Hand-over after Tuesday's visit.

The customer is a home-gadget brand selling only online. It wants a smart button pusher: a small white cube that sticks beside a wall switch, coffee machine or garage button and presses it when the phone says so. Its buyers are tenants who may not rewire. Plan on 50,000 a year at 12 euro ex works; it retails at 39.

**What it must do**
- Push with 12 N over a 10 mm stroke, down within a second. It must also pull a rocker back with 12 N.
- Press at least 6 mm out from its own side. Buttons stand up to 7 mm above the mounting surface, and must be followed until level with it at full force.
- Hold a button down for hours without draining the battery.
- Work by hand too, without touching, and show its state across a room.

**Limits**
- 50 x 38 x 42 mm overall, mount included; 40 g.
- The flat spot beside a switch is often only 28 mm square.
- Dry rooms, 0 to 40 °C.
- About 20 presses a day; 2,000 full-force presses per charge.
- USB-C charging, with plug bodies up to 12.35 x 6.5 mm, without unsticking the mount.
- The battery needs UN 38.3 papers for air freight.

**Returns**
Today's returns are units that fell off the wall and pressing ends snapped in the post. A broken end should be replaceable at home without tools. The packed unit must survive a 1 m drop. People press it on with a thumb, up to 50 N.

The maker has its own toolroom, moulding, stamping, machining and assembly, with outside suppliers for electronics, motors, batteries, castings, springs and converted tapes.

# The design

**Twelve newtons, out to one side**

The button is beside the cube, so every push tries to tip the cube off the wall. I put the foot 24 mm from the cube's middle. With a 34.5 mm body that is 6.75 mm out from its side. At 12 N the mount sees 12 × 24 = 288 N·mm. This overhang sizes the guide, the arm's root and the adhesive.

A lever straight on a small servo is the cheapest mechanism. To stay inside the cube its shaft can sit about 10 mm forward of the middle, which leaves a 14 mm lever: 12 × 14 = 168 N·mm. A 9 g servo stalls at 157. The foot would also tilt and scrape over 10 mm of travel. A leadscrew pushes straight and holds by itself, but needs its own motor, reduction, thrust bearing and position sensor. At 12 euro I want those in one bought part, so I take a micro servo without ears, which brings motor, gears and potentiometer, and add a pinion and rack.

The pinion has 16 teeth of module 0.5, so a 4 mm pitch radius. Ten millimetres is then 10/4 rad = 143°, inside the servo's 180°. The overhung foot presses the slider against its guide with about 12 × 12.5 / 15 = 10 N at each end. At a friction of 0.2 that adds 4 N; with the teeth's side force I estimate 17 N at the rack. That is 68 N·mm, say 72 with mesh loss, under half of stall. The servo runs free at 8.7 rad/s, or 35 mm/s at the rack. At this load it keeps 35 × (1 − 72/157) = 19 mm/s, so a full stroke takes 0.53 s.

A jammed button mustn't see full stall. A limiter holds the servo to 0.45 A, 0.5 at most. At 0.5 A the torque is 157 × 0.5/0.65 = 121 N·mm, or 30 N at the rack. I design the foot and arm for 26 N, for the tenth of a second before the controller cuts the drive.

**Stacking it into 34.5 mm**

The shaft must lie across the stroke, and its height decides the layout. With the servo on the floor and the cell above, the shaft sits near z = 10.4, measured from the mounting surface. The rack must reach down to it when raised, then travel 10 mm further, through the floor at 4.2. So the cell goes underneath. It fills 4.7 to 13.7, with 0.9 mm free for swelling. A 1 mm deck follows, then the servo from 15.8 to 27.8 with its shaft at 21.8. The charging board lies at 28 and the top board at 32.8, joined by a 4 mm stacking connector. The top face is at 37.5.

The cell is a standard 420 mAh lithium polymer pouch with protection board and thermistor, a type sold with transport papers. Coin cells can't give the ampere that a stall takes. A full push draws 0.3 A at 4.8 V, about 0.43 A from the cell after conversion. Allowing 1.1 s out and back at that current, a press costs 0.13 mAh: about 3,200 presses.

**Slider, guide and arm**

The slider combines rack, guide wings, arm socket and a shutter that closes the shell's slot below the arm. It runs greased between the chassis wall and a screwed guide plate, with 0.1 mm of play a side, on a 1.2 mm rail. One mould slide forms the chassis' guide face and the keyhole for the servo's collar, so the distance from pinion to rack comes from a single piece of steel. Apart from two crush ribs under its tail, the servo case has 0.2 mm of room all round and doesn't argue with the collar. The slider is glass-filled nylon, the pinion acetal: unlike plastics run better together.

The arm is an L that clips into the slider from outside. An arm moulded onto the slider would save a joint, but then a break in the post returns the whole unit. Its tang is 4.4 x 3 mm. At the socket's mouth the lever is 9.25 mm, so 12 N gives 111 N·mm over 6.3 mm³, or 18 MPa; 26 N gives 38 MPa, which PC-ABS takes briefly. A jam at the sole's outer edge makes that 26 × 12.05 / 6.3 = 50 MPa, close to yield, so the tang must get thicker before release. A prong holds it in, with a flank that lets go at an estimated 10 N. The plunger is a separate moulding cemented into the leg. This lets a core pin hollow the leg from its end, where a solid 6.4 x 7.5 mm section would sink.

**Staying on the wall, coming off to charge**

The cube's 5.5 mm edge rounding leaves 23.5 mm of flat underside, so the mounting plate is 24 mm square and the foam pad 23.5. A bigger pad would hold better but show. At 12 N the pad's front edge sees 288/2163 + 12/552 = 0.155 MPa; a jam at 26 N makes that 0.155 × 26/12 = 0.34 MPa.

Magnets would release the cube nicely, but a push lifts the front of the joint with 12 × 35.75 / 22.5 = 19 N, and strong magnets cost money and mass. A moulded dovetail carries this by shape. The cube slides off it backward, past two sprung detents, at an estimated 8 N.

**Light, hand and thumb**

A diffusing ring in the top shows the state. The disc inside it hides a tinned foil that senses the hand through closed plastic and throws the light of eight LEDs outward into the ring. A sprung pin connects the foil. The thumb that sticks the cube on lands here: four feet under the ring stand 0.1 mm above the top board, and carry the push through board and frame into the chassis. I estimate that the disc sinks 0.2 mm.

**Making and assembling it**

At 50,000 a year each plastic piece earns its mould. ABS serves for shell, base, disc, frame and knob; the dearer PC-ABS goes only where something flexes or carries the push. The shell snaps over four barbs on the chassis, which saves screws and leaves no holes to see.

Assembly starts from the base: cell into base, chassis over it with three screws, servo with pinion from the back, slider and guide plate from the front. Then come the charging board, its two three-wire plugs, the frame and the top board. No wire moves with the arm. The controller finds both stops by stalling against them, so the pinion's exact timing on the spline doesn't matter. The shell comes down with ring and switch knob, and then the arm clicks in. For service the arm comes out first, then the shell.

**Against the brief**

- Push of 12 N, 10 mm stroke, within a second: met by calculation, at 0.53 s and 72 of the limiter's 109 N·mm. A jam at the sole's edge is to be tested: 26 × 2.8 / 1.73 + 26 / 5.3 = 47 MPa in the plunger's 2.6 mm stem, near its limit even without the notch at its 0.2 mm root fillet. A thicker stem with a larger fillet has to come first.
- Pull of 12 N: missed so far. A catch could hook behind the foot's 1.5 mm rim, but the piece that sticks to the rocker is still to be designed before release. It must come in the box, with tape sized for the 26 N of a stall at the rocker's end, and whatever lies under the sole has only 8.5 − 7 = 1.5 mm on the tallest rocker. Only the slider's long wing holds its top in this direction, so strength and friction are to be tested too.
- Reach: met, 6.75 mm. The sole starts 8.5 mm above the surface and ends 1.5 below it unloaded, an estimated 0.9 below at 12 N.
- Size: met, 44.9 x 34.5 x 37.5 mm, or 39 high with the arm down. Mass: met, 36 g. Flat spot: met, 24 mm; the cube overhangs it from 3 mm up.
- Holding for hours: to be tested. The drive is off, so holding takes no motor current. A sprung button at 12 N leaves about 28 N·mm on the output, and the gears should need about 40 to turn back. A brake would settle it, at a cost. Foam tape also creeps: I wouldn't promise days at full force. Hours aren't shown either: 12/552 = 0.022 MPa is about ten times the usual guide for lasting loads. Even a 28 mm pad doesn't cure that, so long holds at full force need a mount that also grips by shape, still to be designed.
- Presses per charge: to be tested. The presses alone take 2,000 × 0.13 = 260 mAh of 420. At 20 a day the rest must last 100 days of standby, which allows 0.07 mA on average, the ring's light included.
- USB-C: met; the bay is 14.9 x 7 mm, and the mount stays on the wall.
- Hand sensing, visibility across a room, 0 to 40 °C, the packed drop and the 50 N thumb: to be tested.
- Falling off: to be tested on real wall plates, with jams at 26 N among the pushes. The sums speak against the present pad: the usual guide for foam tape is about 0.08 MPa for short loads, and the edge sees 0.155, or 0.34 in a jam. Pad and plate must grow toward the 28 mm spot and the limiter come down. Even 28 mm leaves 288/3659 + 12/784 = 0.094 MPa, so the tape must also be a stronger grade, chosen on its supplier's figures.
- Broken end replaced without tools: met by the clip while the crossbar is there to pull on. Missed if the tang snaps at the socket's mouth: the stump then needs pliers. Before release the arm must be made to break outside the shell first, at more than 26 N, and leave enough for fingers to pull out; breaking arms must prove it. The model still has the arm without this change, and lacks the piece that sticks to the rocker.
- Transport papers: to be confirmed with the cell's supplier.
- Cost: not costed. The bought servo, snapped shell and sparing use of PC-ABS serve it.

design.py (build123d, millimetres) builds the pieces and their assembly, and ends with product, the parts list, where each made piece names the folder of its shop programs. Its other words: bodies: what moves as one, the first standing still; joins: how the copies of a body hold; joints: a tree, each at 0 in the pose drawn; holds_by: the pair that keeps a setting, or hand, or load; stops: copies that meet at the end of a range; couples: gears, screws, belts and cables; cables: drawn only; order: each copy with the way it comes from, and how far; show: about six seconds of the product at work; stands: false if it is held, hung or bolted down; mounted: what a wall, door or bench holds; carries: the load of its use; yearly: how many are made in a year; spec: the ratings, loads, sizes and flows of such a product; drives: what moves each axis; tools: tool points with their payload. Part 1 of 2:

FILE: design.py
"""A micro servo drives the arm up and down through a pinion and rack."""

import math

from build123d import *


# Body. The housing's mouldings share one datum: the cube's axis on the mounting surface; +x is out through the slot.
BODY = 34.5
EDGE_R = 5.5
WALL = 1.5
DRAFT = 0.5  # degrees, on the cube's sides and the arm's leg
SLOPE = math.tan(math.radians(DRAFT))
POST_SLOPE = math.tan(math.radians(0.75))  # draft of posts and core pins
PLAY = 0.1  # a side, between mouldings
LEAD_IN = 0.3
BOTTOM = 3  # the cube stands on its plate and pad
TOP = BOTTOM + BODY
WAIST = BOTTOM + EDGE_R  # the cube's widest line
CEILING = TOP - WALL
SEAM = 5.7  # shell on base: as low in the bottom rounding as a core can be drawn
SLOT_W, SLOT_Z, SLOT_R = 8, (20.3, 34.2), 1
BAY_Y, BAY_H, BAY_R = (-2.9, 12), 7, 1  # port bay in the back: clears a square USB Type-C plug body of 12.35 x 6.5, with the lamp beside it
VAULT_W, VAULT_R = 11.6, 2.8  # over the slider the shell's inside is rounded less, to make room for the socket's roof

# Light ring and sensing disc
RING_D, RING_BORE = 21.5, 16.3
RING_H, RING_FIT, FLANGE_D, LEDGE_BORE = 2.55, 0.1, 23, 14.8
STUDS = [(-9.4, 9.4), (9.4, -9.4)]  # heat stakes
STUD_D, STUD_HOLE, STAKE_D, STAKE_H, EAR_D = 1.5, 1.75, 2.6, 0.5, 3.9
RING_FEET, RING_FOOT_D, RING_FEET_CIRCLE, RING_FEET_TURN = 4, 1.5, 20.6, 55  # turned so that two stand beside the top board's screws
DISC_T = 1.2
DOT_D, WAVE_R, WAVE_W, WAVE_ARC, SYMBOL_DEPTH = 1.3, 2, 0.5, 96, 0.2
MASK_D, MASK_T = 14.4, 0.1  # tinned foil under the disc: it throws the LEDs' light into the ring, and is the hand electrode
MASK_Z = TOP - DISC_T - MASK_T
CONTACT_FLANGE, CONTACT_BARREL, CONTACT_TIP = (2, 0.4), (1.5, 1.9), 0.9  # the electrode's sprung pin: diameters and heights

# Base, mounting plate and pad
FLOOR = BOTTOM + 1.2
LIP_T, LIP_H, DISH_R, DISH_CORNER, LIP_GAP = 1.2, 1.5, 2.6, 3, 22.6
DOVETAIL_NECK, DOVETAIL_H, DOVETAIL_L, DOVETAIL_LAND = 12, 1.4, 21.5, (0.5, 0.4)  # lands at tip and neck; alike at both ends, so the cube seats either way round
DOVETAIL_ANGLE = 30  # flanks so flat neither spread the plate's lips nor wedge in them
FLARE = (1.5, 0.6)  # lead-in at the dovetail's ends and the groove's mouth: long, a side
PLATE = 24
PAD, PAD_T, PAD_R = 23.5, 0.5, 1
FINGER_X, FINGER_W, FINGER_T, SLIT = (-10.2, 0.8), 1.8, 1.7, 1  # the detent's springs, in the half that a push presses down: 1.1 % strain
DETENT_L, DETENT_H = 1.6, 0.5
DETENT_HOLD, DETENT_LEAD = 50, 30  # its flanks, degrees: both let go; it holds about 8 N

# Arm and plunger
STROKE = 10
OVERRUN = 0.2  # to the hard stops
FOOT_X = 24
ARM_W, ARM_TOP, BAR_T, LEG_DEPTH, LEG_L = 7.5, 33.9, 3.2, 6.4, 15.7
ARM_EDGE_R, KNEE_R, CROOK_R = 1.3, 2, 1.2
RECESS_W, RECESS_Z, RECESS_DEPTH, RECESS_R = 3.2, (20.7, 30.7), 1.2, 0.8  # in the leg's +y side
LEG_END = ARM_TOP - LEG_L
FOOT_D, FOOT_T, SOLE, STEM_D, STEM_R = 5.6, 1.3, 8.5, 2.6, 0.2
STEM_GRIP, BOND_LINE, LEG_CORE_D, LEG_CORE_L = 6, 0.05, 2, 13  # the stem is cemented in: about 100 N when the arm pulls a rocker
TANG_Z = (ARM_TOP - BAR_T, 33.7)
BLADE_Y, TANG_LEAD, ROOF_R, SOCKET_FLOOR, MOUTH_L = (-2.2, 2.2), 0.4, (1.2, 0.8), 1.8, 0.6
PRONG_Y, PRONG_TOP, PRONG_ROOT, PRONG_BARB, CATCH_X = (-3.7, -2.7), 32.8, 16.3, 0.3, 11.5  # 1.5 % strain at most on its way in
PRONG_HOLD = 60  # the barb's holding flank, degrees: the arm pulls out at about 10 N
TANG_PLAY = 0.05
CRUSH, CRUSH_W, CRUSH_L = 0.03, 0.6, 4  # crush ribs: how far they stand into what they hold, their width and length

# Cell: lithium polymer 902025, 28 long with its protection board, lying along y
CELL_T, CELL_W, CELL_L, CELL_HEAD, HEAD_T = 9, 20, 28, 3, 3.6
CELL_AT = (-1.5, -0.1)
CUSHION, CUSHION_T = (15.8, 20), 0.5
CRADLE_Y, CRADLE_H, CRADLE_T, CELL_PLAY = (-6, 7), 1.6, 1, 0.15  # sloping ribs that centre the pouch and its cushion
CELL_Z = FLOOR + CUSHION_T

# Servo: 9 g class without ears, lying with its shaft along x above the cell
SERVO_L, SERVO_W, SERVO_H, SERVO_END = 23, 12, 20, 6
COLLAR_D, COLLAR_H, COVER_D, COVER_AT = 11.5, 4, 5.6, 6.6
SPLINE_D, SPLINE_ROOT, SPLINE_TEETH, SPLINE_Z = 4.8, 4.3, 20, (4.3, 7)
SERVO_LEAD_AT, SERVO_LEAD_PITCH = 2, 1.1  # from the case's bottom
SHOULDER_X = 6.2  # the case's top face
SERVO_PLAY = 0.2  # round the case, so that only its collar places it
LATCH_ROOT, LATCH_W, LATCH_BARB, LATCH_LAND = -5, 8, 0.6, 0.3  # a tongue of the deck that snaps up behind the case
LATCH_LEAN = 0.35  # its holding face leans back, so that it still wedges a case that is 0.3 too long against the ribs
DECK_Z = (14.6, 15.6)  # leaves the cell a tenth of its thickness to swell
SHAFT_Z = DECK_Z[1] + SERVO_PLAY + SERVO_W / 2

# Rack and pinion
MODULE, TEETH, SHIFT, PRESSURE, BACKLASH = 0.5, 16, 0.3, 20, 0.08
PITCH_R = MODULE * TEETH / 2
RACK_Y = 4.1  # the rack's datum line
SHAFT_Y = RACK_Y + PITCH_R + SHIFT * MODULE
PINION_W, FACE_W, HUB_D, ROOT_R, TOOTH_LEAD = 3.5, 3.1, 6, 0.15, 0.3
SERVO_Y = (SHAFT_Y + SERVO_END - SERVO_L, SHAFT_Y + SERVO_END)

# Slider and its guide
GUIDE_X = 10.3  # the chassis wall that the slider runs on
BACK_X, WING_X, SHUTTER_X = GUIDE_X + PLAY, 12.6, (13.8, 15.35)
SLIDER_Z, SHUTTER_Z, SHUTTER_Y = (14.9, 35.65), 18.5, (-5.5, 5)
WING_Y, WING_TOP, SHOE_Y, SHOE_TOP = -8.1, 30, 6.4, 16.8
SLIDER_T, BROW_R = 1.1, VAULT_R - 1.5 * PLAY  # the brow follows the shell's vault
RAIL_Y, RAIL_H = (-6.9, -5.7), 1.2
SEAT_X, GUIDE_T, GUIDE_Z, GUIDE_Y = WING_X + PLAY, 1.5, (5.8, 30.8), (-11.5, 9.9)
SEAT_Y = -9.8  # the seat of the guide plate's long leg
GUIDE_SCREWS = [(SEAT_Y, 27.5), (SEAT_Y, 9.5), (8.2, 9.5)]  # y, z
GUIDE_PEGS = [(SEAT_Y, 22.5), (SEAT_Y, 14.5)]  # y, z
GUIDE_BOSS, SEAT_W, SHORT_LEG_TOP, GUIDE_CORNER = 3, 1.4, 16.6, 1.8

# Chassis
CHASSIS, CHASSIS_R, FRONT_T, SIDE_T = 31.2, 3.9, 1.5, 1.15
FRONT_Y, FOOT_Z, FOOT_CHAMFER = (-CHASSIS / 2, CHASSIS / 2), FLOOR + 2 * PLAY, 4.4  # the front wall stands on its lugs, not on the floor
CABLE_NOTCH_X = (-5.1, 6)
BARB_PITCH, BARB_W, BARB, BARB_LAND = 16.2, 4, 0.25, 0.3  # the shell snaps over four barbs on the deck's edges, and pulls off at about 80 N
SIDE_X = -10  # where the side walls start
STOP_RIBS_Y, RIB_T = (-6, -2.6), 1.1
REAR_SCREW, REST = (-13.6, -11.9), (-13.7, 11)
FRONT_SCREWS = [(12.3, -13.6), (12.3, 13.6)]  # one on each side of the push, so that it doesn't twist the chassis: 9 N each
LUG_Z, LUG_D, BOSS_D = (9.5, 11.5), 3.8, 3.6
POSTS, POST_D, POST_CORE = [(-7.3, -11.2), (8.3, 11.2)], 4, 2
PEG_D, PEG_HOLE = 1.3, 1.4

# Screws: diameter, length, head diameter, head height; then pilot and clearance holes
CASE_SCREW, CASE_PILOT, CASE_CLEAR = (1.7, 6, 3.2, 1.4), 1.35, 1.9
GUIDE_SCREW, GUIDE_PILOT, GUIDE_CLEAR = (1.4, 4, 2.7, 1.15), 1.1, 1.6
PINION_SCREW = (1.7, 5, 3.2, 1.4)  # forms its own thread, so it stays tight
TIP_ROOM = 0.6

# Boards and their frame
BOARD_T = 0.8
LOWER_Z, STACK_H, FRAME_T = 28, 4, 1  # the boards stand as far apart as their link is high
LOWER_TOP = LOWER_Z + BOARD_T
UPPER_Z = LOWER_TOP + STACK_H
FRAME_Z = (UPPER_Z - FRAME_T, UPPER_Z)
LOWER_X, LOWER_Y, LOWER_WING_Y, LOWER_CORNER = (-14, 8.6), (-10, 15.2), -12.4, 2.6
UPPER, UPPER_R, SLIDER_NOTCH = 28, 3, (10, VAULT_W)  # notch: its floor's x, its width
SMALL_R = 0.5  # corners of notches and small mouldings
BOARD_PEGS = [(9.3, -8.5), (9.3, 7)]
LEDS, LED_CIRCLE = 8, 11.2  # under the mask, 5 mm from the band that shows, so that their light blends
FRAME_W, FRAME_FRONT, FRAME_BAR, FRAME_R, EYE_D = 27, 10.1, 1.6, 1.7, 6
FRAME_LEGS, FRAME_LEG_D = [(-7.5, 12.7), (7.6, -2.8)], 1.5
PANEL_X, PANEL_Y, PANEL_Z, PANEL_BROW = (-15.3, -14.1), (-3.25, 12.3), (26, 34), 0.45
USB_AT, USB_SIZE, USB_MOUTH, USB_OPENING = (-11.8, 3.8), (8.94, 3.16, 6.8), (8.34, 2.56, 6.2), (9.2, 3.5)  # USB Type-C receptacle
USB_Z = LOWER_TOP + USB_SIZE[1] / 2
SWITCH_AT, SWITCH_SIZE, SWITCH_FRONT, SWITCH_TRAVEL = (-11.65, -7.4), (6.7, 2.6, 1.4), 1.6, 1.5
LEVER = (1.3, 1.55, 0.8)  # along the travel, outward, high
KNOB, KNOB_FLANGE = (2.4, 2.2, 2.2), (6.4, 2, 3.4)  # the same; the knob stands 0.6 proud of the shell
KNOB_GAP, KNOB_REACH = 0.15, 0.7  # round it in its slot; from the lever's tip to its shoulder
KNOB_WAY = (-13.3, -3.2)  # x, y: frame and top board stay clear of this corner, where the knob comes down
LEVER_TIP = (SWITCH_AT[0] - SWITCH_FRONT - LEVER[1], SWITCH_AT[1] + SWITCH_TRAVEL / 2)  # switched on
LEVER_Z = LOWER_TOP + SWITCH_SIZE[2] / 2
LAMP_HOLE, LAMP_AT = 1.2, (11, LOWER_TOP + 0.4)  # y, z: in front of the side-firing LED
PIN_PITCH, SOCKET_Y, SOCKET_H, SOCKET_SIDES, PLUG_H, WIRE_Z = 1.2, (-2.5, 2), 1.4, 3, 1.55, 0.85  # Molex Pico-EZmate
PLUG_GRIP = 0.02
SERVO_SOCKET, CELL_SOCKET = (-3.2, -6.7), (3.8, -6.7)
LINK_AT, LINK_BODY, LINK_SOCKET_H, LINK_ENTRY, LINK_WALL = (5, 4), (3.8, 4.7), 2.2, 1.4, 0.5  # Hirose DF12, ten ways
CONTACT_AT = (0, 0)
POWER_WIRE, WIRE_BEND, WIRE_LANE = 0.7, 2.8, -14.1

UP = (Align.CENTER, Align.CENTER, Align.MIN)
DOWN = (Align.CENTER, Align.CENTER, Align.MAX)


def middle(span):
    return (span[0] + span[1]) / 2


def length(span):
    return span[1] - span[0]


def wider(span, by):
    return span[0] - by, span[1] + by


def about(centre, width):
    return centre - width / 2, centre + width / 2


def patch(us, vs, mode=Mode.ADD):
    """A rectangle of the open sketch, by its two spans."""
    with Locations((middle(us), middle(vs))):
        Rectangle(length(us), length(vs), mode=mode)


def block(xs, ys, zs, mode=Mode.ADD):
    """A box of the open part, by its three spans."""
    with Locations((middle(xs), middle(ys), middle(zs))):
        Box(length(xs), length(ys), length(zs), mode=mode)


def drafted_post(at, d, zs, mode=Mode.ADD):
    """A round post or core pin that is d across at zs[0] and narrows toward zs[1]."""
    ends = [d / 2, d / 2 - POST_SLOPE * abs(length(zs))]
    with Locations((*at, min(zs))):
        Cone(*(ends if zs[1] > zs[0] else ends[::-1]), abs(length(zs)), align=UP, mode=mode)


def pilot_hole(d, depth):
    """A cored screw hole with its lead-in, at the open locations."""
    CounterSinkHole(d / 2, d / 2 + LEAD_IN / 2, depth, counter_sink_angle=60)


def inner_half(z):
    """Half the width of the room in the shell at that height."""
    return BODY / 2 - WALL - SLOPE * (z - WAIST)


def skin():
    """The cube's outside."""
    with BuildPart() as cube:
        with BuildSketch(Plane.XY.offset(BOTTOM)):
            Rectangle(*[BODY + 2 * SLOPE * EDGE_R] * 2)
        extrude(amount=BODY, taper=DRAFT)
        fillet(cube.edges(), EDGE_R)
    return cube.part


def room():
    """The room in the shell, open downward."""
    with BuildPart() as inside:
        with BuildSketch():
            Rectangle(*[2 * inner_half(0)] * 2)
        extrude(amount=CEILING, taper=DRAFT)
        fillet(inside.edges().group_by(Axis.Z)[1] + inside.edges().group_by(Axis.Z)[2], EDGE_R - WALL)
        with BuildSketch(Plane.XZ) as vault:
            Polygon((0, 0), (inner_half(0), 0), (inner_half(CEILING), CEILING), (0, CEILING), align=None)
            fillet(vault.vertices().sort_by_distance((BODY, TOP, 0))[0], VAULT_R)
        extrude(amount=VAULT_W / 2, both=True)
    return inside.part


def slot_outline():
    with BuildSketch(Plane.YZ.offset(BODY / 2)) as slot:
        with Locations((0, middle(SLOT_Z))):
            RectangleRounded(SLOT_W, length(SLOT_Z), SLOT_R)
    return slot.sketch


def back_openings():
    """The port bay, and the slot that guides the switch knob."""
    with BuildSketch(Plane.YZ.offset(-BODY / 2)) as openings:
        with Locations((middle(BAY_Y), USB_Z)):
            RectangleRounded(length(BAY_Y), BAY_H, BAY_R)
        with Locations((SWITCH_AT[1], LEVER_Z)):
            RectangleRounded(KNOB[0] + SWITCH_TRAVEL + 2 * KNOB_GAP, KNOB[2] + 2 * KNOB_GAP, SMALL_R)
    return openings.sketch


BARB_X, BARB_TIP = about(0, BARB_PITCH), inner_half(DECK_Z[0]) + BARB


def make_shell(staked=True):
    ear_under = TOP - RING_H
    with BuildPart() as shell:
        add(skin())
        split(bisect_by=Plane.XY.offset(SEAM), keep=Keep.TOP)
        add(room(), mode=Mode.SUBTRACT)
        with Locations((0, 0, TOP)):
            Hole(RING_D / 2, 2 * WALL)
        with Locations((0, 0, CEILING)):  # lead-in for the ring
            Cone(RING_D / 2 + LEAD_IN, RING_D / 2, LEAD_IN, align=UP, mode=Mode.SUBTRACT)
        extrude(slot_outline(), amount=-2 * WALL, mode=Mode.SUBTRACT)
        extrude(back_openings(), amount=2 * WALL, mode=Mode.SUBTRACT)
        # pockets for the chassis' barbs; their 45 degree ledges strip off the core, and draw the shell down on the base
        with BuildSketch(*[Plane.YZ.offset(x) for x in BARB_X]):
            Polygon((BARB_TIP - WALL, DECK_Z[0] - WALL), (BARB_TIP, DECK_Z[0]), (BARB_TIP, DECK_Z[1]), (BARB_TIP - WALL, DECK_Z[1] + WALL), align=None)
            mirror(about=Plane.YZ)
        extrude(amount=BARB_W / 2 + LEAD_IN, both=True, mode=Mode.SUBTRACT)
        # studs for the light ring: moulded long, then staked to heads
        with Locations(*[(x, y, ear_under) for x, y in STUDS]):
            Cylinder(STUD_D / 2, CEILING - ear_under, align=UP)
            if staked:
                Cylinder(STAKE_D / 2, STAKE_H, align=DOWN)
            else:
                Cylinder(STUD_D / 2, STAKE_H * (STAKE_D / STUD_D) ** 2, align=DOWN)
    return shell.part


def make_light_ring():
    """Origin: the middle of the top face."""
    with BuildPart() as ring:
        with BuildSketch(Plane.XY.offset(-RING_H)):
            Circle(FLANGE_D / 2)
            for x, y in STUDS:
                SlotCenterPoint((x / 2, y / 2), (x, y), EAR_D)
            with Locations(*STUDS):
                Circle(STUD_HOLE / 2, mode=Mode.SUBTRACT)
            patch((BACK_X - LEAD_IN, FLANGE_D), about(0, VAULT_W), mode=Mode.SUBTRACT)  # clears the slider
        extrude(amount=RING_H - WALL)
        Cylinder(RING_D / 2 - RING_FIT, WALL, align=DOWN)
        CounterBoreHole(LEDGE_BORE / 2, RING_BORE / 2, DISC_T)
        fillet(ring.edges().filter_by(GeomType.CIRCLE).filter_by(lambda e: math.dist((e.radius, e.arc_center.Z), (RING_BORE / 2, -DISC_T)) < 0.01), LEAD_IN)
        # feet just above the top board: a thumb's push on the disc goes through them, and spares the stakes and the sprung pin
        with PolarLocations(RING_FEET_CIRCLE / 2, RING_FEET, RING_FEET_TURN):
            drafted_post((0, 0), RING_FOOT_D, (-RING_H, UPPER_Z + BOARD_T + PLAY - TOP))
    return ring.part


def make_sensing_disc():
    """Origin: the middle of the top face."""
    with BuildPart() as disc:
        Cylinder(RING_BORE / 2 - RING_FIT, DISC_T, align=DOWN)
        chamfer(disc.edges().filter_by(GeomType.CIRCLE).sort_by(Axis.Z)[0], LEAD_IN)
        # the sunk sensor symbol: a dot between two waves
        with BuildSketch():
            Circle(DOT_D / 2)
            for way in (90, 270):
                with BuildLine(mode=Mode.PRIVATE) as wave:
                    CenterArc((0, 0), WAVE_R, way - WAVE_ARC / 2, WAVE_ARC)
                SlotArc(wave.edge(), WAVE_W)
        extrude(amount=-SYMBOL_DEPTH, mode=Mode.SUBTRACT)
    return disc.part


def make_light_mask():
    with BuildPart() as mask:
        Cylinder(MASK_D / 2, MASK_T, align=UP)
    return mask.part


DOVETAIL_UNDER = BOTTOM - DOVETAIL_H
FLANK_Z = (DOVETAIL_UNDER + DOVETAIL_LAND[0], BOTTOM - DOVETAIL_LAND[1])
DOVETAIL_W = DOVETAIL_NECK + 2 * length(FLANK_Z) / math.tan(math.radians(DOVETAIL_ANGLE))
DETENT_Y = (PLATE / 2 - FINGER_W, PLATE / 2)


def dovetail_section(x, grow, under=DOVETAIL_UNDER):
    """The dovetail or its groove at x: wider by grow a side, and reaching down to under."""
    neck, tip = DOVETAIL_NECK / 2 + grow, DOVETAIL_W / 2 + grow
    side = [(tip, under), (tip, FLANK_Z[0]), (neck, FLANK_Z[1]), (neck, BOTTOM)]
    with BuildSketch(Plane.YZ.offset(x), mode=Mode.PRIVATE) as section:
        Polygon(*side, *[(-y, z) for y, z in reversed(side)], align=None)
    return section.sketch


def detent_profile(lead, grow=0.0):
    """The detent's ridge or its notch, seen along y."""
    half, high = DETENT_L / 2 + grow, DETENT_H + grow
    run = lambda angle: high / math.tan(math.radians(angle))
    return [(-half, BOTTOM), (half, BOTTOM), (half - run(DETENT_HOLD), BOTTOM + high), (run(lead) - half, BOTTOM + high)]


LIP_OUT = inner_half(SEAM) - PLAY


def make_base():
    lip_top, dish, pilot = SEAM + LIP_H, 2 * (LIP_OUT - LIP_T), CASE_SCREW[1] + TIP_ROOM
    with BuildPart() as hollow:
        with BuildSketch(Plane.XY.offset(FLOOR)):
            RectangleRounded(dish, dish, DISH_CORNER)
        extrude(amount=lip_top)
        fillet(hollow.edges().group_by(Axis.Z)[0], DISH_R)
    with BuildPart() as base:
        add(skin())
        split(bisect_by=Plane.XY.offset(SEAM), keep=Keep.BOTTOM)
        # the lip that pilots the shell, open at the front to let the guide plate in
        with BuildSketch(Plane.XY.offset(SEAM)):
            RectangleRounded(2 * LIP_OUT, 2 * LIP_OUT, EDGE_R - WALL - PLAY)
        extrude(amount=LIP_H)
        chamfer(base.edges().group_by(Axis.Z)[-1], LEAD_IN)
        add(hollow.part, mode=Mode.SUBTRACT)
        block((0, BODY), about(0, LIP_GAP), (SEAM, lip_top), mode=Mode.SUBTRACT)
        # posts for the chassis: three take screws, the fourth a peg
        for at, top in ((REAR_SCREW, DECK_Z[0]), (REST, DECK_Z[0]), *[(at, LUG_Z[0]) for at in FRONT_SCREWS]):
            with Locations((*at, FLOOR)):
                Cylinder(BOSS_D / 2, lip_top + PLAY - FLOOR, align=UP)
            drafted_post(at, BOSS_D, (lip_top + PLAY, top))
        add(skin(), mode=Mode.INTERSECT)
        drafted_post(REST, PEG_HOLE, (DECK_Z[0], SEAM), mode=Mode.SUBTRACT)
        for at, zs in ((REAR_SCREW, DECK_Z), *[(at, LUG_Z) for at in FRONT_SCREWS]):
            with Locations((*at, zs[0])):
                pilot_hole(CASE_PILOT, pilot - length(zs))
        drafted_post(REAR_SCREW, CASE_PILOT, (DECK_Z[1] - pilot, SEAM), mode=Mode.SUBTRACT)  # cored on down to the wall
        # the cell's cradle: slopes under its flanks, and a rib before its shoulder
        foot, brim, top = CUSHION[0] / 2 + CELL_PLAY, CELL_W / 2 + CELL_PLAY, FLOOR + CRADLE_H
        with BuildSketch(*[Plane.XZ.shift_origin((CELL_AT[0], 0, 0)).offset(-y) for y in CRADLE_Y]):
            Polygon((foot, FLOOR), (brim, FLOOR), (brim, top), (foot + CRADLE_H, top), align=None)
            mirror(about=Plane.YZ)
        extrude(amount=CRADLE_T / 2, both=True)
        shoulder = CELL_AT[1] - CELL_L / 2 + CELL_HEAD - CELL_PLAY
        block(about(CELL_AT[0], CUSHION[0]), (shoulder - CRADLE_T, shoulder), (FLOOR, top))
        # the dovetail, tapered at both ends
        end, taper = DOVETAIL_L / 2, DOVETAIL_L / 2 - FLARE[0]
        loft([dovetail_section(x, grow) for x, grow in ((-end, -FLARE[1]), (-taper, 0), (taper, 0), (end, -FLARE[1]))], ruled=True)
        # notches for the plate's detents run out into the rounding
        with BuildSketch(*[Plane.XZ.offset(y) for y in about(0, BODY)]):
            Polygon(*detent_profile(DETENT_HOLD, PLAY / 2), align=None)
        extrude(amount=BODY / 2 - DETENT_Y[0] + 2 * PLAY, both=True, mode=Mode.SUBTRACT)
    return base.part


GROOVE_FLOOR, GROOVE_END = DOVETAIL_UNDER - PLAY, DOVETAIL_L / 2 + PLAY / 2


def plate_groove():
    """Snug at the front, where a push lifts the cube; it opens by its draft toward the flared mouth."""
    mouth, throat = -PLATE / 2, FLARE[0] - PLATE / 2
    draft = SLOPE * (GROOVE_END - throat)
    with BuildPart() as groove:
        loft([dovetail_section(x, PLAY + grow, GROOVE_FLOOR) for x, grow in ((mouth, draft + FLARE[1]), (throat, draft), (GROOVE_END, 0))], ruled=True)
    return groove.part


def make_mounting_plate():
    with BuildPart() as plate:
        with Locations((0, 0, PAD_T)):
            Box(PLATE, PLATE, BOTTOM - PAD_T, align=UP)
        # the detent finger, cut free by a slit and thinned from below
        with BuildSketch(Plane.XY.offset(PAD_T)) as slit:
            patch((FINGER_X[0], FINGER_X[1] + SLIT), (DETENT_Y[0] - SLIT, DETENT_Y[1]))
            fillet(slit.vertices().group_by(Axis.Y)[0], LEAD_IN)
            patch(FINGER_X, DETENT_Y, mode=Mode.SUBTRACT)
        extrude(amount=BOTTOM, mode=Mode.SUBTRACT)
        block(FINGER_X, DETENT_Y, (PAD_T, BOTTOM - FINGER_T), mode=Mode.SUBTRACT)
        with BuildSketch(Plane.XZ.offset(-middle(DETENT_Y))):
            Polygon(*detent_profile(DETENT_LEAD), align=None)
        extrude(amount=FINGER_W / 2, both=True)
        split(bisect_by=Plane.XZ, keep=Keep.BOTTOM)
        mirror(about=Plane.XZ)
        add(plate_groove(), mode=Mode.SUBTRACT)
    return plate.part


def make_adhesive_pad():
    with BuildPart() as pad:
        with BuildSketch():
            RectangleRounded(PAD, PAD, PAD_R)
        extrude(amount=PAD_T)
    return pad.part


def make_cell_cushion():
    with BuildPart() as cushion:
        with BuildSketch():
            RectangleRounded(*CUSHION, PAD_R)
        extrude(amount=CUSHION_T)
    return cushion.part


def keyhole_outline():
    """The seat of the servo's collar and gear cover, which sets the distance from pinion to rack."""
    with BuildSketch(Plane.YZ.offset(SHOULDER_X)) as keyhole:
        with Locations((SHAFT_Y, SHAFT_Z)):
            Circle(COLLAR_D / 2 + PLAY / 2)
        with Locations((SHAFT_Y - COVER_AT, SHAFT_Z)):
            Circle(COVER_D / 2 + PLAY / 2)
    return keyhole.sketch


FRONT_BACK = GUIDE_X - FRONT_T
GUIDE_PILOT_DEPTH = GUIDE_SCREW[1] - GUIDE_T + TIP_ROOM
POST_PILOT_DEPTH = CASE_SCREW[1] - BOARD_T - FRAME_T + TIP_ROOM
LATCH_X = SHOULDER_X - SERVO_H


def ridge(at, z, high):
    """A crush rib's section in the open sketch: it rises from z, or hangs from it."""
    Polygon((at - CRUSH_W / 2, z), (at + CRUSH_W / 2, z), (at + CRUSH_W / 6, z + high), (at - CRUSH_W / 6, z + high), align=None)


def make_chassis():
    deck, post_top, half = DECK_Z[0], FRAME_Z[0], CHASSIS / 2
    pocket = wider(SERVO_Y, SERVO_PLAY)
    near_wall, far_wall, latch = (pocket[0] - SIDE_T, pocket[0]), (pocket[1], half), about(middle(SERVO_Y), LATCH_W)
    with BuildPart() as chassis:
        # front wall, drafted both ways from the deck
        with BuildSketch(Plane.XY.offset(deck)):
            patch((FRONT_BACK, GUIDE_X + 1), FRONT_Y)
        extrude(amount=post_top - deck, taper=DRAFT)
        with BuildSketch(Plane.XY.offset(deck)):
            patch((FRONT_BACK, GUIDE_X + 1), FRONT_Y)
        extrude(amount=FOOT_Z - deck, taper=DRAFT)
        chamfer(chassis.edges().group_by(Axis.Z)[0].filter_by(Axis.X), FOOT_CHAMFER)
        with BuildSketch(Plane.XZ):  # lead-in past the cell
            Polygon((FRONT_BACK, FOOT_Z), (FRONT_BACK + 2 * LEAD_IN, FOOT_Z), (FRONT_BACK, FOOT_Z + FRONT_T), align=None)
        extrude(amount=half, both=True, mode=Mode.SUBTRACT)
        # side walls of the servo's pocket with their lead-ins, and ribs that stop its shoulder; all carry the charging board
        with BuildSketch(Plane.XY.offset(deck)) as walls:
            for ys in (near_wall, far_wall):
                patch((SIDE_X, GUIDE_X + 1), ys)
            chamfer(walls.vertices().group_by(Axis.X)[0].sort_by(Axis.Y)[1:3], LEAD_IN)
            for y in STOP_RIBS_Y:
                patch((SHOULDER_X, GUIDE_X), about(y, RIB_T))
        extrude(amount=LOWER_Z - deck, taper=DRAFT)
        # deck between cell and servo, notched for the cell's leads
        with BuildSketch(Plane.XY.offset(deck)):
            RectangleRounded(CHASSIS, CHASSIS, CHASSIS_R)
            patch((CABLE_NOTCH_X[0], half), (-half, near_wall[0]), mode=Mode.SUBTRACT)
            patch((CABLE_NOTCH_X[1], half), (FRONT_Y[0], near_wall[0]))
            with Locations(REAR_SCREW):
                Circle(CASE_CLEAR / 2, mode=Mode.SUBTRACT)
            for y in wider(latch, SLIT / 2):  # slits that free the servo's latch
                SlotCenterPoint((-half, y), (LATCH_ROOT, y), SLIT, mode=Mode.SUBTRACT)
        extrude(amount=length(DECK_Z))
        # barbs for the shell
        heel, root = deck - (BARB_TIP - half), half - SIDE_T
        with BuildSketch(*[Plane.YZ.offset(x) for x in BARB_X]):
            Polygon((root, heel), (half, heel), (BARB_TIP, deck), (BARB_TIP, deck + BARB_LAND), (half, DECK_Z[1]), (root, DECK_Z[1]), align=None)
            mirror(about=Plane.YZ)
        extrude(amount=BARB_W / 2, both=True)
        # the latch's barb, and two crush ribs under the servo's tail
        crest = DECK_Z[1] + SERVO_PLAY + LATCH_BARB
        with BuildSketch(Plane.XZ.offset(-middle(latch))):
            Polygon((-half, DECK_Z[1]), (LATCH_X, DECK_Z[1]), (LATCH_X, DECK_Z[1] + SERVO_PLAY), (LATCH_X - LATCH_LEAN, crest),
                    (LATCH_X - LATCH_LEAN - LATCH_LAND, crest), align=None)
        extrude(amount=LATCH_W / 2, both=True)
        with BuildSketch(Plane.YZ.offset(SIDE_X)):
            for y in wider(SERVO_Y, -SERVO_W / 6):
                ridge(y, DECK_Z[1], SERVO_PLAY + CRUSH)
        extrude(amount=CRUSH_L)
        with Locations((*REST, deck)):
            Cone(PEG_D / 2 - PLAY, PEG_D / 2, length(DECK_Z), align=DOWN)
        split(bisect_by=Plane.YZ.offset(GUIDE_X), keep=Keep.BOTTOM)
        # posts for the boards
        for at in POSTS:
            drafted_post(at, POST_D, (deck, post_top))
            with Locations((*at, post_top)):
                pilot_hole(CASE_PILOT, POST_PILOT_DEPTH)
        drafted_post(POSTS[1], CASE_PILOT, (post_top - POST_PILOT_DEPTH, SHAFT_Z), mode=Mode.SUBTRACT)  # on into the keyhole
        drafted_post(POSTS[0], POST_CORE, (deck, post_top - POST_PILOT_DEPTH - WALL), mode=Mode.SUBTRACT)
        extrude(keyhole_outline(), amount=GUIDE_X - SHOULDER_X, mode=Mode.SUBTRACT)
        # the slider's rail and upper stop
        with BuildSketch(Plane.XY.offset(FOOT_Z + PLAY)) as rail:
            patch((GUIDE_X, GUIDE_X + RAIL_H), RAIL_Y)
            chamfer(rail.vertices().group_by(Axis.X)[-1], LEAD_IN)
        extrude(amount=WING_TOP + OVERRUN - FOOT_Z - PLAY)
        block((GUIDE_X, WING_X), (SEAT_Y - SEAT_W / 2, SHUTTER_Y[0] - LEAD_IN), (WING_TOP + OVERRUN, post_top))
        # seat of the guide plate: bosses, ribs and pegs
        short_y, low = GUIDE_SCREWS[-1]
        with BuildSketch(Plane.YZ.offset(GUIDE_X)):
            with Locations(*GUIDE_SCREWS):
                Circle(GUIDE_BOSS / 2)
            patch(about(SEAT_Y, SEAT_W), (low, post_top))
            patch(about(short_y, SEAT_W), (low, SHORT_LEG_TOP - 1))
        extrude(amount=SEAT_X - GUIDE_X)
        with Locations(Plane.YZ.offset(SEAT_X)):
            with Locations(*GUIDE_PEGS):
                Cone(PEG_D / 2, PEG_D / 2 - PLAY, GUIDE_T - 2 * PLAY, align=UP)
            with Locations(*GUIDE_SCREWS):
                pilot_hole(GUIDE_PILOT, GUIDE_PILOT_DEPTH)
        # lugs for the front screws
        with BuildSketch(Plane.XY.offset(LUG_Z[0])):
            for x, y in FRONT_SCREWS:
                patch((GUIDE_X, x), about(y, LUG_D))
            with Locations(*FRONT_SCREWS):
                Circle(LUG_D / 2)
                Circle(CASE_CLEAR / 2, mode=Mode.SUBTRACT)
        extrude(amount=length(LUG_Z))
    return chassis.part


def make_guide_plate():
    """A U that keeps both of the slider's wings on the chassis; its bottom bar is the lower stop."""
    gap = wider(SHUTTER_Y, LEAD_IN)
    with BuildPart() as plate:
        with BuildSketch(Plane.YZ.offset(SEAT_X)) as outline:
            patch(GUIDE_Y, GUIDE_Z)
            patch(gap, (SHUTTER_Z - STROKE - OVERRUN, GUIDE_Z[1]), mode=Mode.SUBTRACT)
            patch((0, GUIDE_Y[1]), (SHORT_LEG_TOP, GUIDE_Z[1]), mode=Mode.SUBTRACT)
            chamfer(outline.vertices().group_by(Axis.Y)[0].sort_by(Axis.X)[0], GUIDE_CORNER)
            fillet(outline.vertices().filter_by(lambda v: v.X not in gap or v.Y > SHUTTER_Z - STROKE), SMALL_R)
            with Locations(*GUIDE_SCREWS):
                Circle(GUIDE_CLEAR / 2, mode=Mode.SUBTRACT)
            with Locations(*GUIDE_PEGS):
                Circle(PEG_HOLE / 2, mode=Mode.SUBTRACT)
        extrude(amount=GUIDE_T)
    return plate.part


RACK_ROOT = RACK_Y - 1.25 * MODULE
SOCKET_Y_SPAN, SOCKET_Z = wider((PRONG_Y[0], BLADE_Y[1]), TANG_PLAY), (TANG_Z[0] - TANG_PLAY, TANG_Z[1])


def socket_section(x, grow=0.0):
    """The arm's socket at x; its roof is arched into the side walls."""
    with BuildSketch(Plane.YZ.offset(x), mode=Mode.PRIVATE) as section:
        patch(wider(SOCKET_Y_SPAN, grow), wider(SOCKET_Z, grow))
        for corner, radius in zip(section.vertices().group_by(Axis.Y)[-1].sort_by(Axis.X), ROOF_R):
            fillet(section.vertices().sort_by_distance(corner)[0], radius + grow)
    return section.sketch


def rack_tooth(x, z, lead=0.0):
    pitch, flank, tip = math.pi * MODULE, math.tan(math.radians(PRESSURE)), RACK_Y + MODULE - lead
    thick = lambda y: (pitch / 2 - BACKLASH - lead) / 2 - (y - RACK_Y) * flank
    with BuildSketch(Plane.YZ.offset(x), mode=Mode.PRIVATE) as tooth:
        Polygon((RACK_ROOT, z - thick(RACK_ROOT)), (tip, z - thick(tip)), (tip, z + thick(tip)), (RACK_ROOT, z + thick(RACK_ROOT)), align=None)
    return tooth.sketch


def make_slider():
    """Rack, shutter, guide wings and the arm's socket in one."""
    side, top, face = SHUTTER_Y[0], SLIDER_Z[1], SHUTTER_X[1]
    teeth = [z for k in range(-TEETH, TEETH) if SHUTTER_Z + MODULE < (z := SHAFT_Z + (k + 0.5) * math.pi * MODULE) < TANG_Z[1]]
    with BuildPart() as slider:
        block((BACK_X, SHUTTER_X[0]), (side, RACK_ROOT), (SHUTTER_Z, top))
        block(SHUTTER_X, SHUTTER_Y, (SHUTTER_Z, top))
        with BuildSketch(Plane.XZ) as brow:
            patch((BACK_X, face), (SHUTTER_Z, top))
            fillet(brow.vertices().sort_by_distance((face, top, 0))[0], BROW_R)
        extrude(amount=VAULT_W, both=True, mode=Mode.INTERSECT)
        for z in teeth:  # pointed at the end that enters the pinion
            loft([rack_tooth(BACK_X, z, TOOTH_LEAD), rack_tooth(BACK_X + TOOTH_LEAD, z), rack_tooth(SHUTTER_X[0], z)], ruled=True)
        # the long wing with the rail's groove, and the short one that passes under the pinion
        with BuildSketch(Plane.YZ.offset(BACK_X)):
            patch((WING_Y, side), (SLIDER_Z[0], WING_TOP))
            patch((side, RACK_ROOT), (SLIDER_Z[0], SHUTTER_Z))
            patch((RACK_ROOT, SHOE_Y), (SLIDER_Z[0], SHOE_TOP))
        extrude(amount=WING_X - BACK_X)
        with BuildSketch(Plane.XY.offset(SLIDER_Z[0])):
            patch((BACK_X, GUIDE_X + RAIL_H + PLAY), wider(RAIL_Y, PLAY))
            with Locations((BACK_X, middle(RAIL_Y))):
                Trapezoid(length(RAIL_Y) + 2 * LEAD_IN, LEAD_IN, 45, rotation=-90, align=(Align.CENTER, Align.MIN))
        extrude(amount=WING_TOP - SLIDER_Z[0], mode=Mode.SUBTRACT)
        # cored out from behind
        for zs, depth in (((SHUTTER_Z + SLIDER_T, SOCKET_Z[0] - SOCKET_FLOOR), SHUTTER_X[0] - BACK_X),
                          ((SLIDER_Z[0] + SLIDER_T, SHUTTER_Z - PLAY), WING_X - SLIDER_T - BACK_X)):
            with BuildSketch(Plane.YZ.offset(BACK_X)):
                with Locations((middle(SOCKET_Y_SPAN), middle(zs))):
                    RectangleRounded(length(SOCKET_Y_SPAN), length(zs), SMALL_R)
            extrude(amount=depth, taper=2 * DRAFT, mode=Mode.SUBTRACT)
        # the arm's socket with its flared mouth, and the step that the prong catches behind
        loft([socket_section(BACK_X), socket_section(face - MOUTH_L), socket_section(face, LEAD_IN)], ruled=True, mode=Mode.SUBTRACT)
        block((BACK_X, CATCH_X), (PRONG_Y[0] - PRONG_BARB - PLAY, SOCKET_Y_SPAN[0]), (SOCKET_Z[0], PRONG_TOP + TANG_PLAY), mode=Mode.SUBTRACT)
    return slider.part


def spline_outline(grow=0.0):
    """The servo's 20-tooth output spline."""
    radii = SPLINE_D / 2 + grow, SPLINE_ROOT / 2 + grow
    return [Vector(radii[k % 2], 0).rotate(Axis.Z, 180 * k / SPLINE_TEETH) for k in range(2 * SPLINE_TEETH)]


def make_pinion():
    """Origin: the middle of the face toward the servo."""
    pressure = math.radians(PRESSURE)
    base_r, tip_r, root_r = PITCH_R * math.cos(pressure), PITCH_R + MODULE * (1 + SHIFT), PITCH_R - MODULE * (1.25 - SHIFT)
    involute = lambda angle: math.tan(angle) - angle
    at_base = (math.pi / 2 + 2 * SHIFT * math.tan(pressure)) / TEETH + involute(pressure)
    point = lambda r, side: Vector(r, 0).rotate(Axis.Z, side * math.degrees(at_base - involute(math.acos(min(base_r / r, 1)))))
    radii = [base_r + (tip_r - base_r) * k / 5 for k in range(6)]
    with BuildSketch() as tooth:
        with BuildLine():
            for side in (1, -1):
                Spline(*[point(r, side) for r in radii])
            ThreePointArc(point(tip_r, 1), (tip_r, 0), point(tip_r, -1))
            Polyline(point(base_r, 1), point(root_r - MODULE, 1), point(root_r - MODULE, -1), point(base_r, -1))
        make_face()
    with BuildPart() as pinion:
        with BuildSketch() as wheel:
            Circle(root_r)
            with PolarLocations(0, TEETH):
                add(tooth.sketch)
            fillet(wheel.vertices().filter_by(lambda v: math.isclose(math.hypot(v.X, v.Y), root_r, abs_tol=1e-4)), ROOT_R)
        extrude(amount=FACE_W)
        with BuildSketch(Plane.XZ):  # lead-in for the rack
            Polygon((tip_r + PLAY, FACE_W - TOOTH_LEAD - PLAY), (tip_r + PLAY, FACE_W), (tip_r - TOOTH_LEAD, FACE_W), align=None)
        revolve(axis=Axis.Z, mode=Mode.SUBTRACT)
        Cylinder(HUB_D / 2, PINION_W, align=UP)
        Cylinder(CASE_CLEAR / 2, PINION_W, align=UP, mode=Mode.SUBTRACT)
        with BuildSketch():
            Polygon(*spline_outline(PLAY / 5), align=None)
        extrude(amount=length(SPLINE_Z), mode=Mode.SUBTRACT)
        Cone(SPLINE_D / 2 + PLAY, SPLINE_D / 2 + PLAY - 2 * LEAD_IN, 2 * LEAD_IN, align=UP, mode=Mode.SUBTRACT)
    return pinion.part


def recess_outline():
    """The floor of the recess in the arm's leg."""
    with BuildSketch(Plane.XZ.offset(RECESS_DEPTH - ARM_W / 2)) as recess:
        with Locations((FOOT_X, middle(RECESS_Z))):
            RectangleRounded(RECESS_W, length(RECESS_Z), RECESS_R)
    return recess.sketch


def blade_section(x, ys, zs):
    """The tang's blade at x; its corner clears the socket's arch."""
    with BuildSketch(Plane.YZ.offset(x), mode=Mode.PRIVATE) as section:
        patch(ys, zs)
        chamfer(section.vertices().group_by(Axis.Y)[-1].sort_by(Axis.X)[-1], ROOF_R[1] - 2 * PLAY)
    return section.sketch


def make_arm():
    root, under, taper = SHUTTER_X[1], ARM_TOP - BAR_T, SLOPE * LEG_L
    inner, outer = about(FOOT_X, LEG_DEPTH)
    with BuildPart() as arm:
        # the L, narrowing toward the leg's end by its draft
        with BuildSketch(Plane.XZ) as side:
            Polygon((root, ARM_TOP), (root, under), (inner + SLOPE * BAR_T, under), (inner + taper, LEG_END), (outer - taper, LEG_END), (outer, ARM_TOP), align=None)
            fillet(side.vertices().sort_by(Axis.X)[-1], KNEE_R)
            fillet(side.vertices().sort_by_distance((inner, under, 0))[0], CROOK_R)
        extrude(amount=ARM_W, both=True)
        with BuildSketch(Plane.YZ):
            Polygon((-ARM_W / 2, ARM_TOP), (taper - ARM_W / 2, LEG_END), (ARM_W / 2 - taper, LEG_END), (ARM_W / 2, ARM_TOP), align=None)
        extrude(amount=outer + 1, mode=Mode.INTERSECT)
        fillet(arm.edges().filter_by(lambda e: abs(e.center().Y) > 1 and e.center().X > root + PLAY and e.center().Z > LEG_END + PLAY), ARM_EDGE_R)
        # the plunger's seat, and the core beyond its shoulder
        with Locations(Plane((FOOT_X, 0, LEG_END), z_dir=(0, 0, -1))):
            pilot_hole(STEM_D + 2 * BOND_LINE, STEM_GRIP)
        drafted_post((FOOT_X, 0), LEG_CORE_D, (LEG_END + STEM_GRIP, LEG_END + LEG_CORE_L), mode=Mode.SUBTRACT)
        extrude(recess_outline(), amount=-ARM_W / 2, mode=Mode.SUBTRACT)
        # tang: a blade, pointed at its nose and flared into the crossbar, on two crush ribs that press it to the socket's roof
        nose, catch = BACK_X + PLAY, CATCH_X - TANG_PLAY
        loft([blade_section(nose, wider(BLADE_Y, -TANG_LEAD), wider(TANG_Z, -TANG_LEAD)),
              *[blade_section(x, BLADE_Y, TANG_Z) for x in (nose + TANG_LEAD, root - MOUTH_L)],
              blade_section(root, (BLADE_Y[0], BLADE_Y[1] + LEAD_IN), (under, ARM_TOP))], ruled=True)
        with BuildSketch(Plane.YZ.offset(nose + TANG_LEAD)):
            for y in wider(BLADE_Y, -CRUSH_W):
                ridge(y, under, -TANG_PLAY - CRUSH)
        extrude(amount=root - nose - TANG_LEAD)
        # and a prong, freed by a slit that runs on into the crossbar, which snaps behind the slider's step
        crest = catch - PRONG_BARB / math.tan(math.radians(PRONG_HOLD))
        with BuildSketch(Plane.XY.offset(under)):
            Polygon((root, PRONG_Y[1]), (nose, PRONG_Y[1]), (nose, PRONG_Y[0]), (crest - PLAY, PRONG_Y[0] - PRONG_BARB),
                    (crest, PRONG_Y[0] - PRONG_BARB), (catch, PRONG_Y[0]), (root, PRONG_Y[0]), align=None)
        extrude(amount=PRONG_TOP - under)
        slit = PRONG_Y[1], BLADE_Y[0]
        with BuildSketch(Plane.XY.offset(under)):
            with Locations((root, middle(slit))):
                SlotOverall(2 * (PRONG_ROOT - root), length(slit))
        extrude(amount=BAR_T, mode=Mode.SUBTRACT)
    return arm.part


def make_plunger():
    """Origin: the middle of the sole."""
    with BuildPart() as plunger:
        Cylinder(FOOT_D / 2, FOOT_T, align=UP)
        Cylinder(STEM_D / 2, LEG_END + STEM_GRIP - SOLE, align=UP)
        stem = plunger.edges().filter_by(GeomType.CIRCLE).filter_by(lambda e: e.radius < STEM_D).sort_by(Axis.Z)
        fillet(stem[0], STEM_R)
        chamfer(plunger.edges().sort_by(Axis.Z)[-1], LEAD_IN / 2)
    return plunger.part


def panel_openings():
    with BuildSketch(Plane.YZ.offset(PANEL_X[0])) as openings:
        with Locations((USB_AT[1], USB_Z)):
            RectangleRounded(*USB_OPENING, USB_OPENING[1] / 2 - LEAD_IN)
        with Locations(LAMP_AT):
            Circle(LAMP_HOLE / 2)
    return openings.sketch

def make_board_frame():
    """Spaces the two boards; its panel closes the port bay."""
    back, under = KNOB_WAY[0], FRAME_Z[0]
    with BuildPart() as frame:
        with BuildSketch(Plane.XY.offset(under)) as outline:
            patch((back, FRAME_FRONT), about(0, FRAME_W))
            fillet(outline.vertices(), FRAME_R)
            patch(wider((back, FRAME_FRONT), -FRAME_BAR), about(0, FRAME_W - 2 * FRAME_BAR), mode=Mode.SUBTRACT)
            patch((PANEL_X[0], back + FRAME_BAR), PANEL_Y)
            patch((PANEL_X[1], 0), about(USB_AT[1], USB_OPENING[0]), mode=Mode.SUBTRACT)
            with Locations(*POSTS):
                Circle(EYE_D / 2)
                Circle(CASE_CLEAR / 2, mode=Mode.SUBTRACT)
            with Locations(*FRAME_LEGS):
                Circle(FRAME_LEG_D / 2 + LEAD_IN)
        extrude(amount=FRAME_T)
        # port panel
        with BuildSketch(Plane.XY.offset(under)):
            patch((PANEL_X[0] - 1, PANEL_X[1]), PANEL_Y)
        extrude(amount=PANEL_Z[0] - under, taper=DRAFT)
        block(PANEL_X, PANEL_Y, (under, PANEL_Z[1]))
        with BuildSketch(Plane.XZ):
            Polygon((PANEL_X[0], PANEL_Z[0]), (PANEL_X[0], under), (PANEL_X[0] + PANEL_BROW, PANEL_Z[1]), (-BODY, PANEL_Z[1]), (-BODY, PANEL_Z[0]), align=None)
        extrude(amount=FRAME_W, both=True, mode=Mode.SUBTRACT)
        extrude(panel_openings(), amount=length(PANEL_X), mode=Mode.SUBTRACT)
        # half collars that run onto the chassis' posts
        with BuildSketch(Plane.XY.offset(under)):
            with Locations(*POSTS):
                Circle(EYE_D / 2)
                Circle(POST_D / 2 - PLAY / 2, mode=Mode.SUBTRACT)
                Rectangle(EYE_D, EYE_D, align=(Align.MIN, Align.CENTER), mode=Mode.SUBTRACT)
        extrude(amount=-FRAME_T)
        for at in FRAME_LEGS:
            drafted_post(at, FRAME_LEG_D, (under, LOWER_TOP))
        with Locations(*[(x, y, FRAME_Z[1]) for x, y in BOARD_PEGS]):
            Cone(PEG_D / 2, PEG_D / 2 - PLAY, BOARD_T, align=UP)
    return frame.part


def make_switch_knob():
    """Rides in the shell's slot, its flange between the wall and the charging board's edge; the fork comes down over the
    switch's lever with the shell. Origin: the middle of the lever's tip; it points to -y."""
    wall, fork, under = Plane.XZ.offset(KNOB_REACH), LEVER[0] / 2 + PLAY, -KNOB_FLANGE[2] / 2
    with BuildPart() as knob:
        with BuildSketch(wall):
            RectangleRounded(KNOB[0], KNOB[2], SMALL_R)
        extrude(amount=KNOB[1])
        chamfer(knob.faces().sort_by(Axis.Y)[0].edges(), LEAD_IN / 2)
        with BuildSketch(wall):
            RectangleRounded(KNOB_FLANGE[0], KNOB_FLANGE[2], SMALL_R)
            side = [(fork + 2 * LEAD_IN, under), (fork, under + 2 * LEAD_IN), (fork, LEVER[2] / 2 + PLAY)]
            Polygon(*side, *[(-x, z) for x, z in reversed(side)], align=None, mode=Mode.SUBTRACT)
        extrude(amount=-KNOB_FLANGE[1])
        board_edge, board_top = LOWER_X[0] - LEVER_TIP[0], LOWER_TOP - LEVER_Z
        block(about(0, KNOB_FLANGE[0]), (board_edge - KNOB_GAP, KNOB_FLANGE[1]), (under, board_top + KNOB_GAP), mode=Mode.SUBTRACT)
    return knob.part


def make_charging_board():
    """The bare board; its notches lie round the chassis' posts."""
    notch_d = POST_D + PLAY
    with BuildPart() as board:
        with BuildSketch() as outline:
            patch(LOWER_X, LOWER_Y)
            patch((LOWER_X[0], POSTS[0][0]), (LOWER_WING_Y, LOWER_Y[0]))
            chamfer(outline.vertices().group_by(Axis.X)[0].sort_by(Axis.Y)[-1], LOWER_CORNER)
            with Locations(*POSTS):
                Circle(notch_d / 2 - PLAY, mode=Mode.SUBTRACT)
            patch((POSTS[1][0], LOWER_X[1]), (POSTS[1][1], LOWER_Y[1]), mode=Mode.SUBTRACT)
        extrude(amount=BOARD_T)
    return board.part


def make_top_board():
    """The bare board, notched for the slider and the switch knob."""
    with BuildPart() as board:
        with BuildSketch():
            RectangleRounded(UPPER, UPPER, UPPER_R)
            with Locations((UPPER / 2, 0)):
                RectangleRounded(UPPER - 2 * SLIDER_NOTCH[0], SLIDER_NOTCH[1], SMALL_R, mode=Mode.SUBTRACT)
            with Locations(KNOB_WAY):
                RectangleRounded(UPPER, UPPER, SMALL_R, align=(Align.MAX, Align.MAX), mode=Mode.SUBTRACT)
            with Locations(*POSTS):
                Circle(CASE_CLEAR / 2, mode=Mode.SUBTRACT)
            with Locations(*BOARD_PEGS):
                Circle(PEG_HOLE / 2, mode=Mode.SUBTRACT)
        extrude(amount=BOARD_T)
    return board.part


def make_servo_case():
    """Origin: the output's axis on the case's top face; the long end points to -x."""
    xs = SERVO_END - SERVO_L, SERVO_END
    with BuildPart() as case:
        block(xs, about(0, SERVO_W), (-SERVO_H, 0))
        fillet(case.edges().filter_by(Axis.Z), 0.6)
        # seams between gear cover, middle and bottom
        with BuildSketch(Plane.XY.offset(-0.2 * SERVO_H), Plane.XY.offset(-0.8 * SERVO_H)):
            patch(wider(xs, 1), about(0, SERVO_W + 2))
            patch(wider(xs, -0.2), about(0, SERVO_W - 0.4), mode=Mode.SUBTRACT)
        extrude(amount=0.2, mode=Mode.SUBTRACT)
        Cylinder(COLLAR_D / 2, COLLAR_H, align=UP)
        with Locations((-COVER_AT, 0)):
            Cylinder(COVER_D / 2, COLLAR_H, align=UP)
        chamfer(case.edges().group_by(Axis.Z)[-1], LEAD_IN)
        with Locations((0, 0, COLLAR_H)):
            Hole(SPLINE_D / 2 + 0.03, COLLAR_H)
        # sunk heads of the four case screws
        with Locations((middle(xs), 0, -SERVO_H)):
            with GridLocations(SERVO_L - 3.2, SERVO_W - 3.2, 2, 2):
                Cylinder(1, 0.4, align=UP, mode=Mode.SUBTRACT)
    return case.part


def make_servo_output():
    with BuildPart() as output:
        Cylinder(SPLINE_D / 2, SPLINE_Z[0], align=UP)
        with BuildSketch(Plane.XY.offset(SPLINE_Z[0])):
            Polygon(*spline_outline(), align=None)
        extrude(amount=length(SPLINE_Z))
        with Locations((0, 0, SPLINE_Z[1])):
            Hole(CASE_PILOT / 2, PINION_SCREW[1])
    return output.part


def make_cell():
    """Origin: the middle of the underside, head included; the head is at -y."""
    with BuildPart() as cell:
        block(about(0, CELL_W), (CELL_HEAD - CELL_L / 2, CELL_L / 2), (0, CELL_T))
        fillet(cell.edges().filter_by(Axis.Y), 0.3 * CELL_T)
        fillet(cell.faces().sort_by(Axis.Y)[-1].edges(), 0.12 * CELL_T)
    return cell.part


def make_cell_head():
    """The cell's protection board and thermistor under tape."""
    with BuildPart() as head:
        block(about(0, CELL_W - 2), (-CELL_L / 2, CELL_HEAD - CELL_L / 2), about(CELL_T / 2, HEAD_T))
        fillet(head.faces().sort_by(Axis.Y)[0].edges(), 0.5)
    return head.part


def make_usb_socket():
    """USB Type-C receptacle, 6 pins; origin as its footprint's, the mouth at -y."""
    wide, high, long = USB_SIZE
    with BuildPart() as socket:
        with BuildSketch(Plane.XZ.offset(long / 2)):
            with Locations((0, high / 2)):
                RectangleRounded(wide, high, 1.4)
        extrude(amount=-long)
        with BuildSketch(Plane.XZ.offset(long / 2)):
            with Locations((0, high / 2)):
                SlotOverall(*USB_MOUTH[:2])
        extrude(amount=-USB_MOUTH[2], mode=Mode.SUBTRACT)
        block(about(0, 6.7), (1.5 - long / 2, long / 2), about(high / 2, 0.7))  # tongue
    return socket.part


def make_switch_body():
    """Origin as its footprint's; the lever leaves at -y."""
    wide, deep, high = SWITCH_SIZE
    with BuildPart() as body:
        block(about(0, wide), (-SWITCH_FRONT, deep - SWITCH_FRONT), (0, high))
        block(about(0, LEVER[0] + SWITCH_TRAVEL), (-SWITCH_FRONT, 0), about(high / 2, LEVER[2] + PLAY / 2), mode=Mode.SUBTRACT)
    return body.part


def make_switch_lever():
    """Origin: the middle of its tip."""
    with BuildPart() as lever:
        block(about(0, LEVER[0]), (0, LEVER[1] + SWITCH_FRONT - PLAY / 2), about(0, LEVER[2]))
    return lever.part


def plug_outline(ways, grip=0.0):
    """The plug's body with its one-sided key; the wires leave at -y."""
    half = PIN_PITCH * ways / 2 + 0.3 + grip
    with BuildSketch(Plane.XY.offset(0.3)) as outline:
        patch((-half, half), (SOCKET_Y[0] + 0.5, SOCKET_Y[1] - 0.6))
        patch(about(0, PIN_PITCH * ways), (SOCKET_Y[0], 0))
        patch((half, half + 0.3), (0, 0.8))
    return outline.sketch


def make_socket(ways):
    with BuildPart() as socket:
        block(about(0, PIN_PITCH * (ways - 1) + SOCKET_SIDES), SOCKET_Y, (0, SOCKET_H))
        extrude(plug_outline(ways), amount=SOCKET_H, mode=Mode.SUBTRACT)
    return socket.part


def make_plug(ways):
    with BuildPart() as plug:
        extrude(plug_outline(ways, PLUG_GRIP), amount=PLUG_H - 0.3)
    return plug.part


def make_link_socket():
    """Origin: the middle of its footprint."""
    with BuildPart() as socket:
        Box(*LINK_BODY, LINK_SOCKET_H, align=UP)
        with Locations((0, 0, LINK_SOCKET_H)):
            Box(*[size - 2 * LINK_WALL for size in LINK_BODY], LINK_ENTRY + PLAY, align=DOWN, mode=Mode.SUBTRACT)
    return socket.part


def make_link_plug():
    """Origin: the middle of its footprint; it hangs under the top board."""
    shoulder = STACK_H - LINK_SOCKET_H
    with BuildPart() as plug:
        Box(*LINK_BODY, shoulder, align=DOWN)
        Box(*[size - 2 * (LINK_WALL - PLUG_GRIP) for size in LINK_BODY], shoulder + LINK_ENTRY, align=DOWN)
        chamfer(plug.edges().group_by(Axis.Z)[0], LEAD_IN)
    return plug.part


def make_electrode_contact():
    """A spring-loaded pin, pressed in to its working height. Origin: the middle of its underside."""
    with BuildPart() as contact:
        for d, high in (CONTACT_FLANGE, CONTACT_BARREL, (CONTACT_TIP, MASK_Z - UPPER_Z - BOARD_T)):
            Cylinder(d / 2, high, align=UP)
        fillet(contact.edges().sort_by(Axis.Z)[-1], LEAD_IN)
    return contact.part


def make_screw(d, long, head_d, head_h):
    """Thread-forming, pan head with a cross recess; origin under the head."""
    tip = (0.09 * d, -long), (d / 2, 0.8 * d - long)
    with BuildPart() as screw:
        with BuildSketch(Plane.XZ) as half:
            Polygon((0, -long), *tip, (d / 2, 0), (head_d / 2, 0), (head_d / 2, head_h), (0, head_h), align=None)
            fillet(half.vertices().group_by(Axis.Y)[-1].sort_by(Axis.X)[-1], head_h / 2)
        revolve(axis=Axis.Z)
        with BuildSketch(Plane.XY.offset(head_h)):
            Rectangle(d, d / 4)
            Rectangle(d / 4, d)
        extrude(amount=-head_h / 2, mode=Mode.SUBTRACT)
    return screw.part


def facing_front(x, y, z):
    """A place whose z axis points out through the slot."""
    return Plane((x, y, z), x_dir=(0, 1, 0), z_dir=(1, 0, 0)).location


def facing_back(at, z):
    """A place on the charging board whose -y points at the port bay."""
    return Location((*at, z), (0, 0, -90))


PINION_X = SHOULDER_X + SPLINE_Z[0]
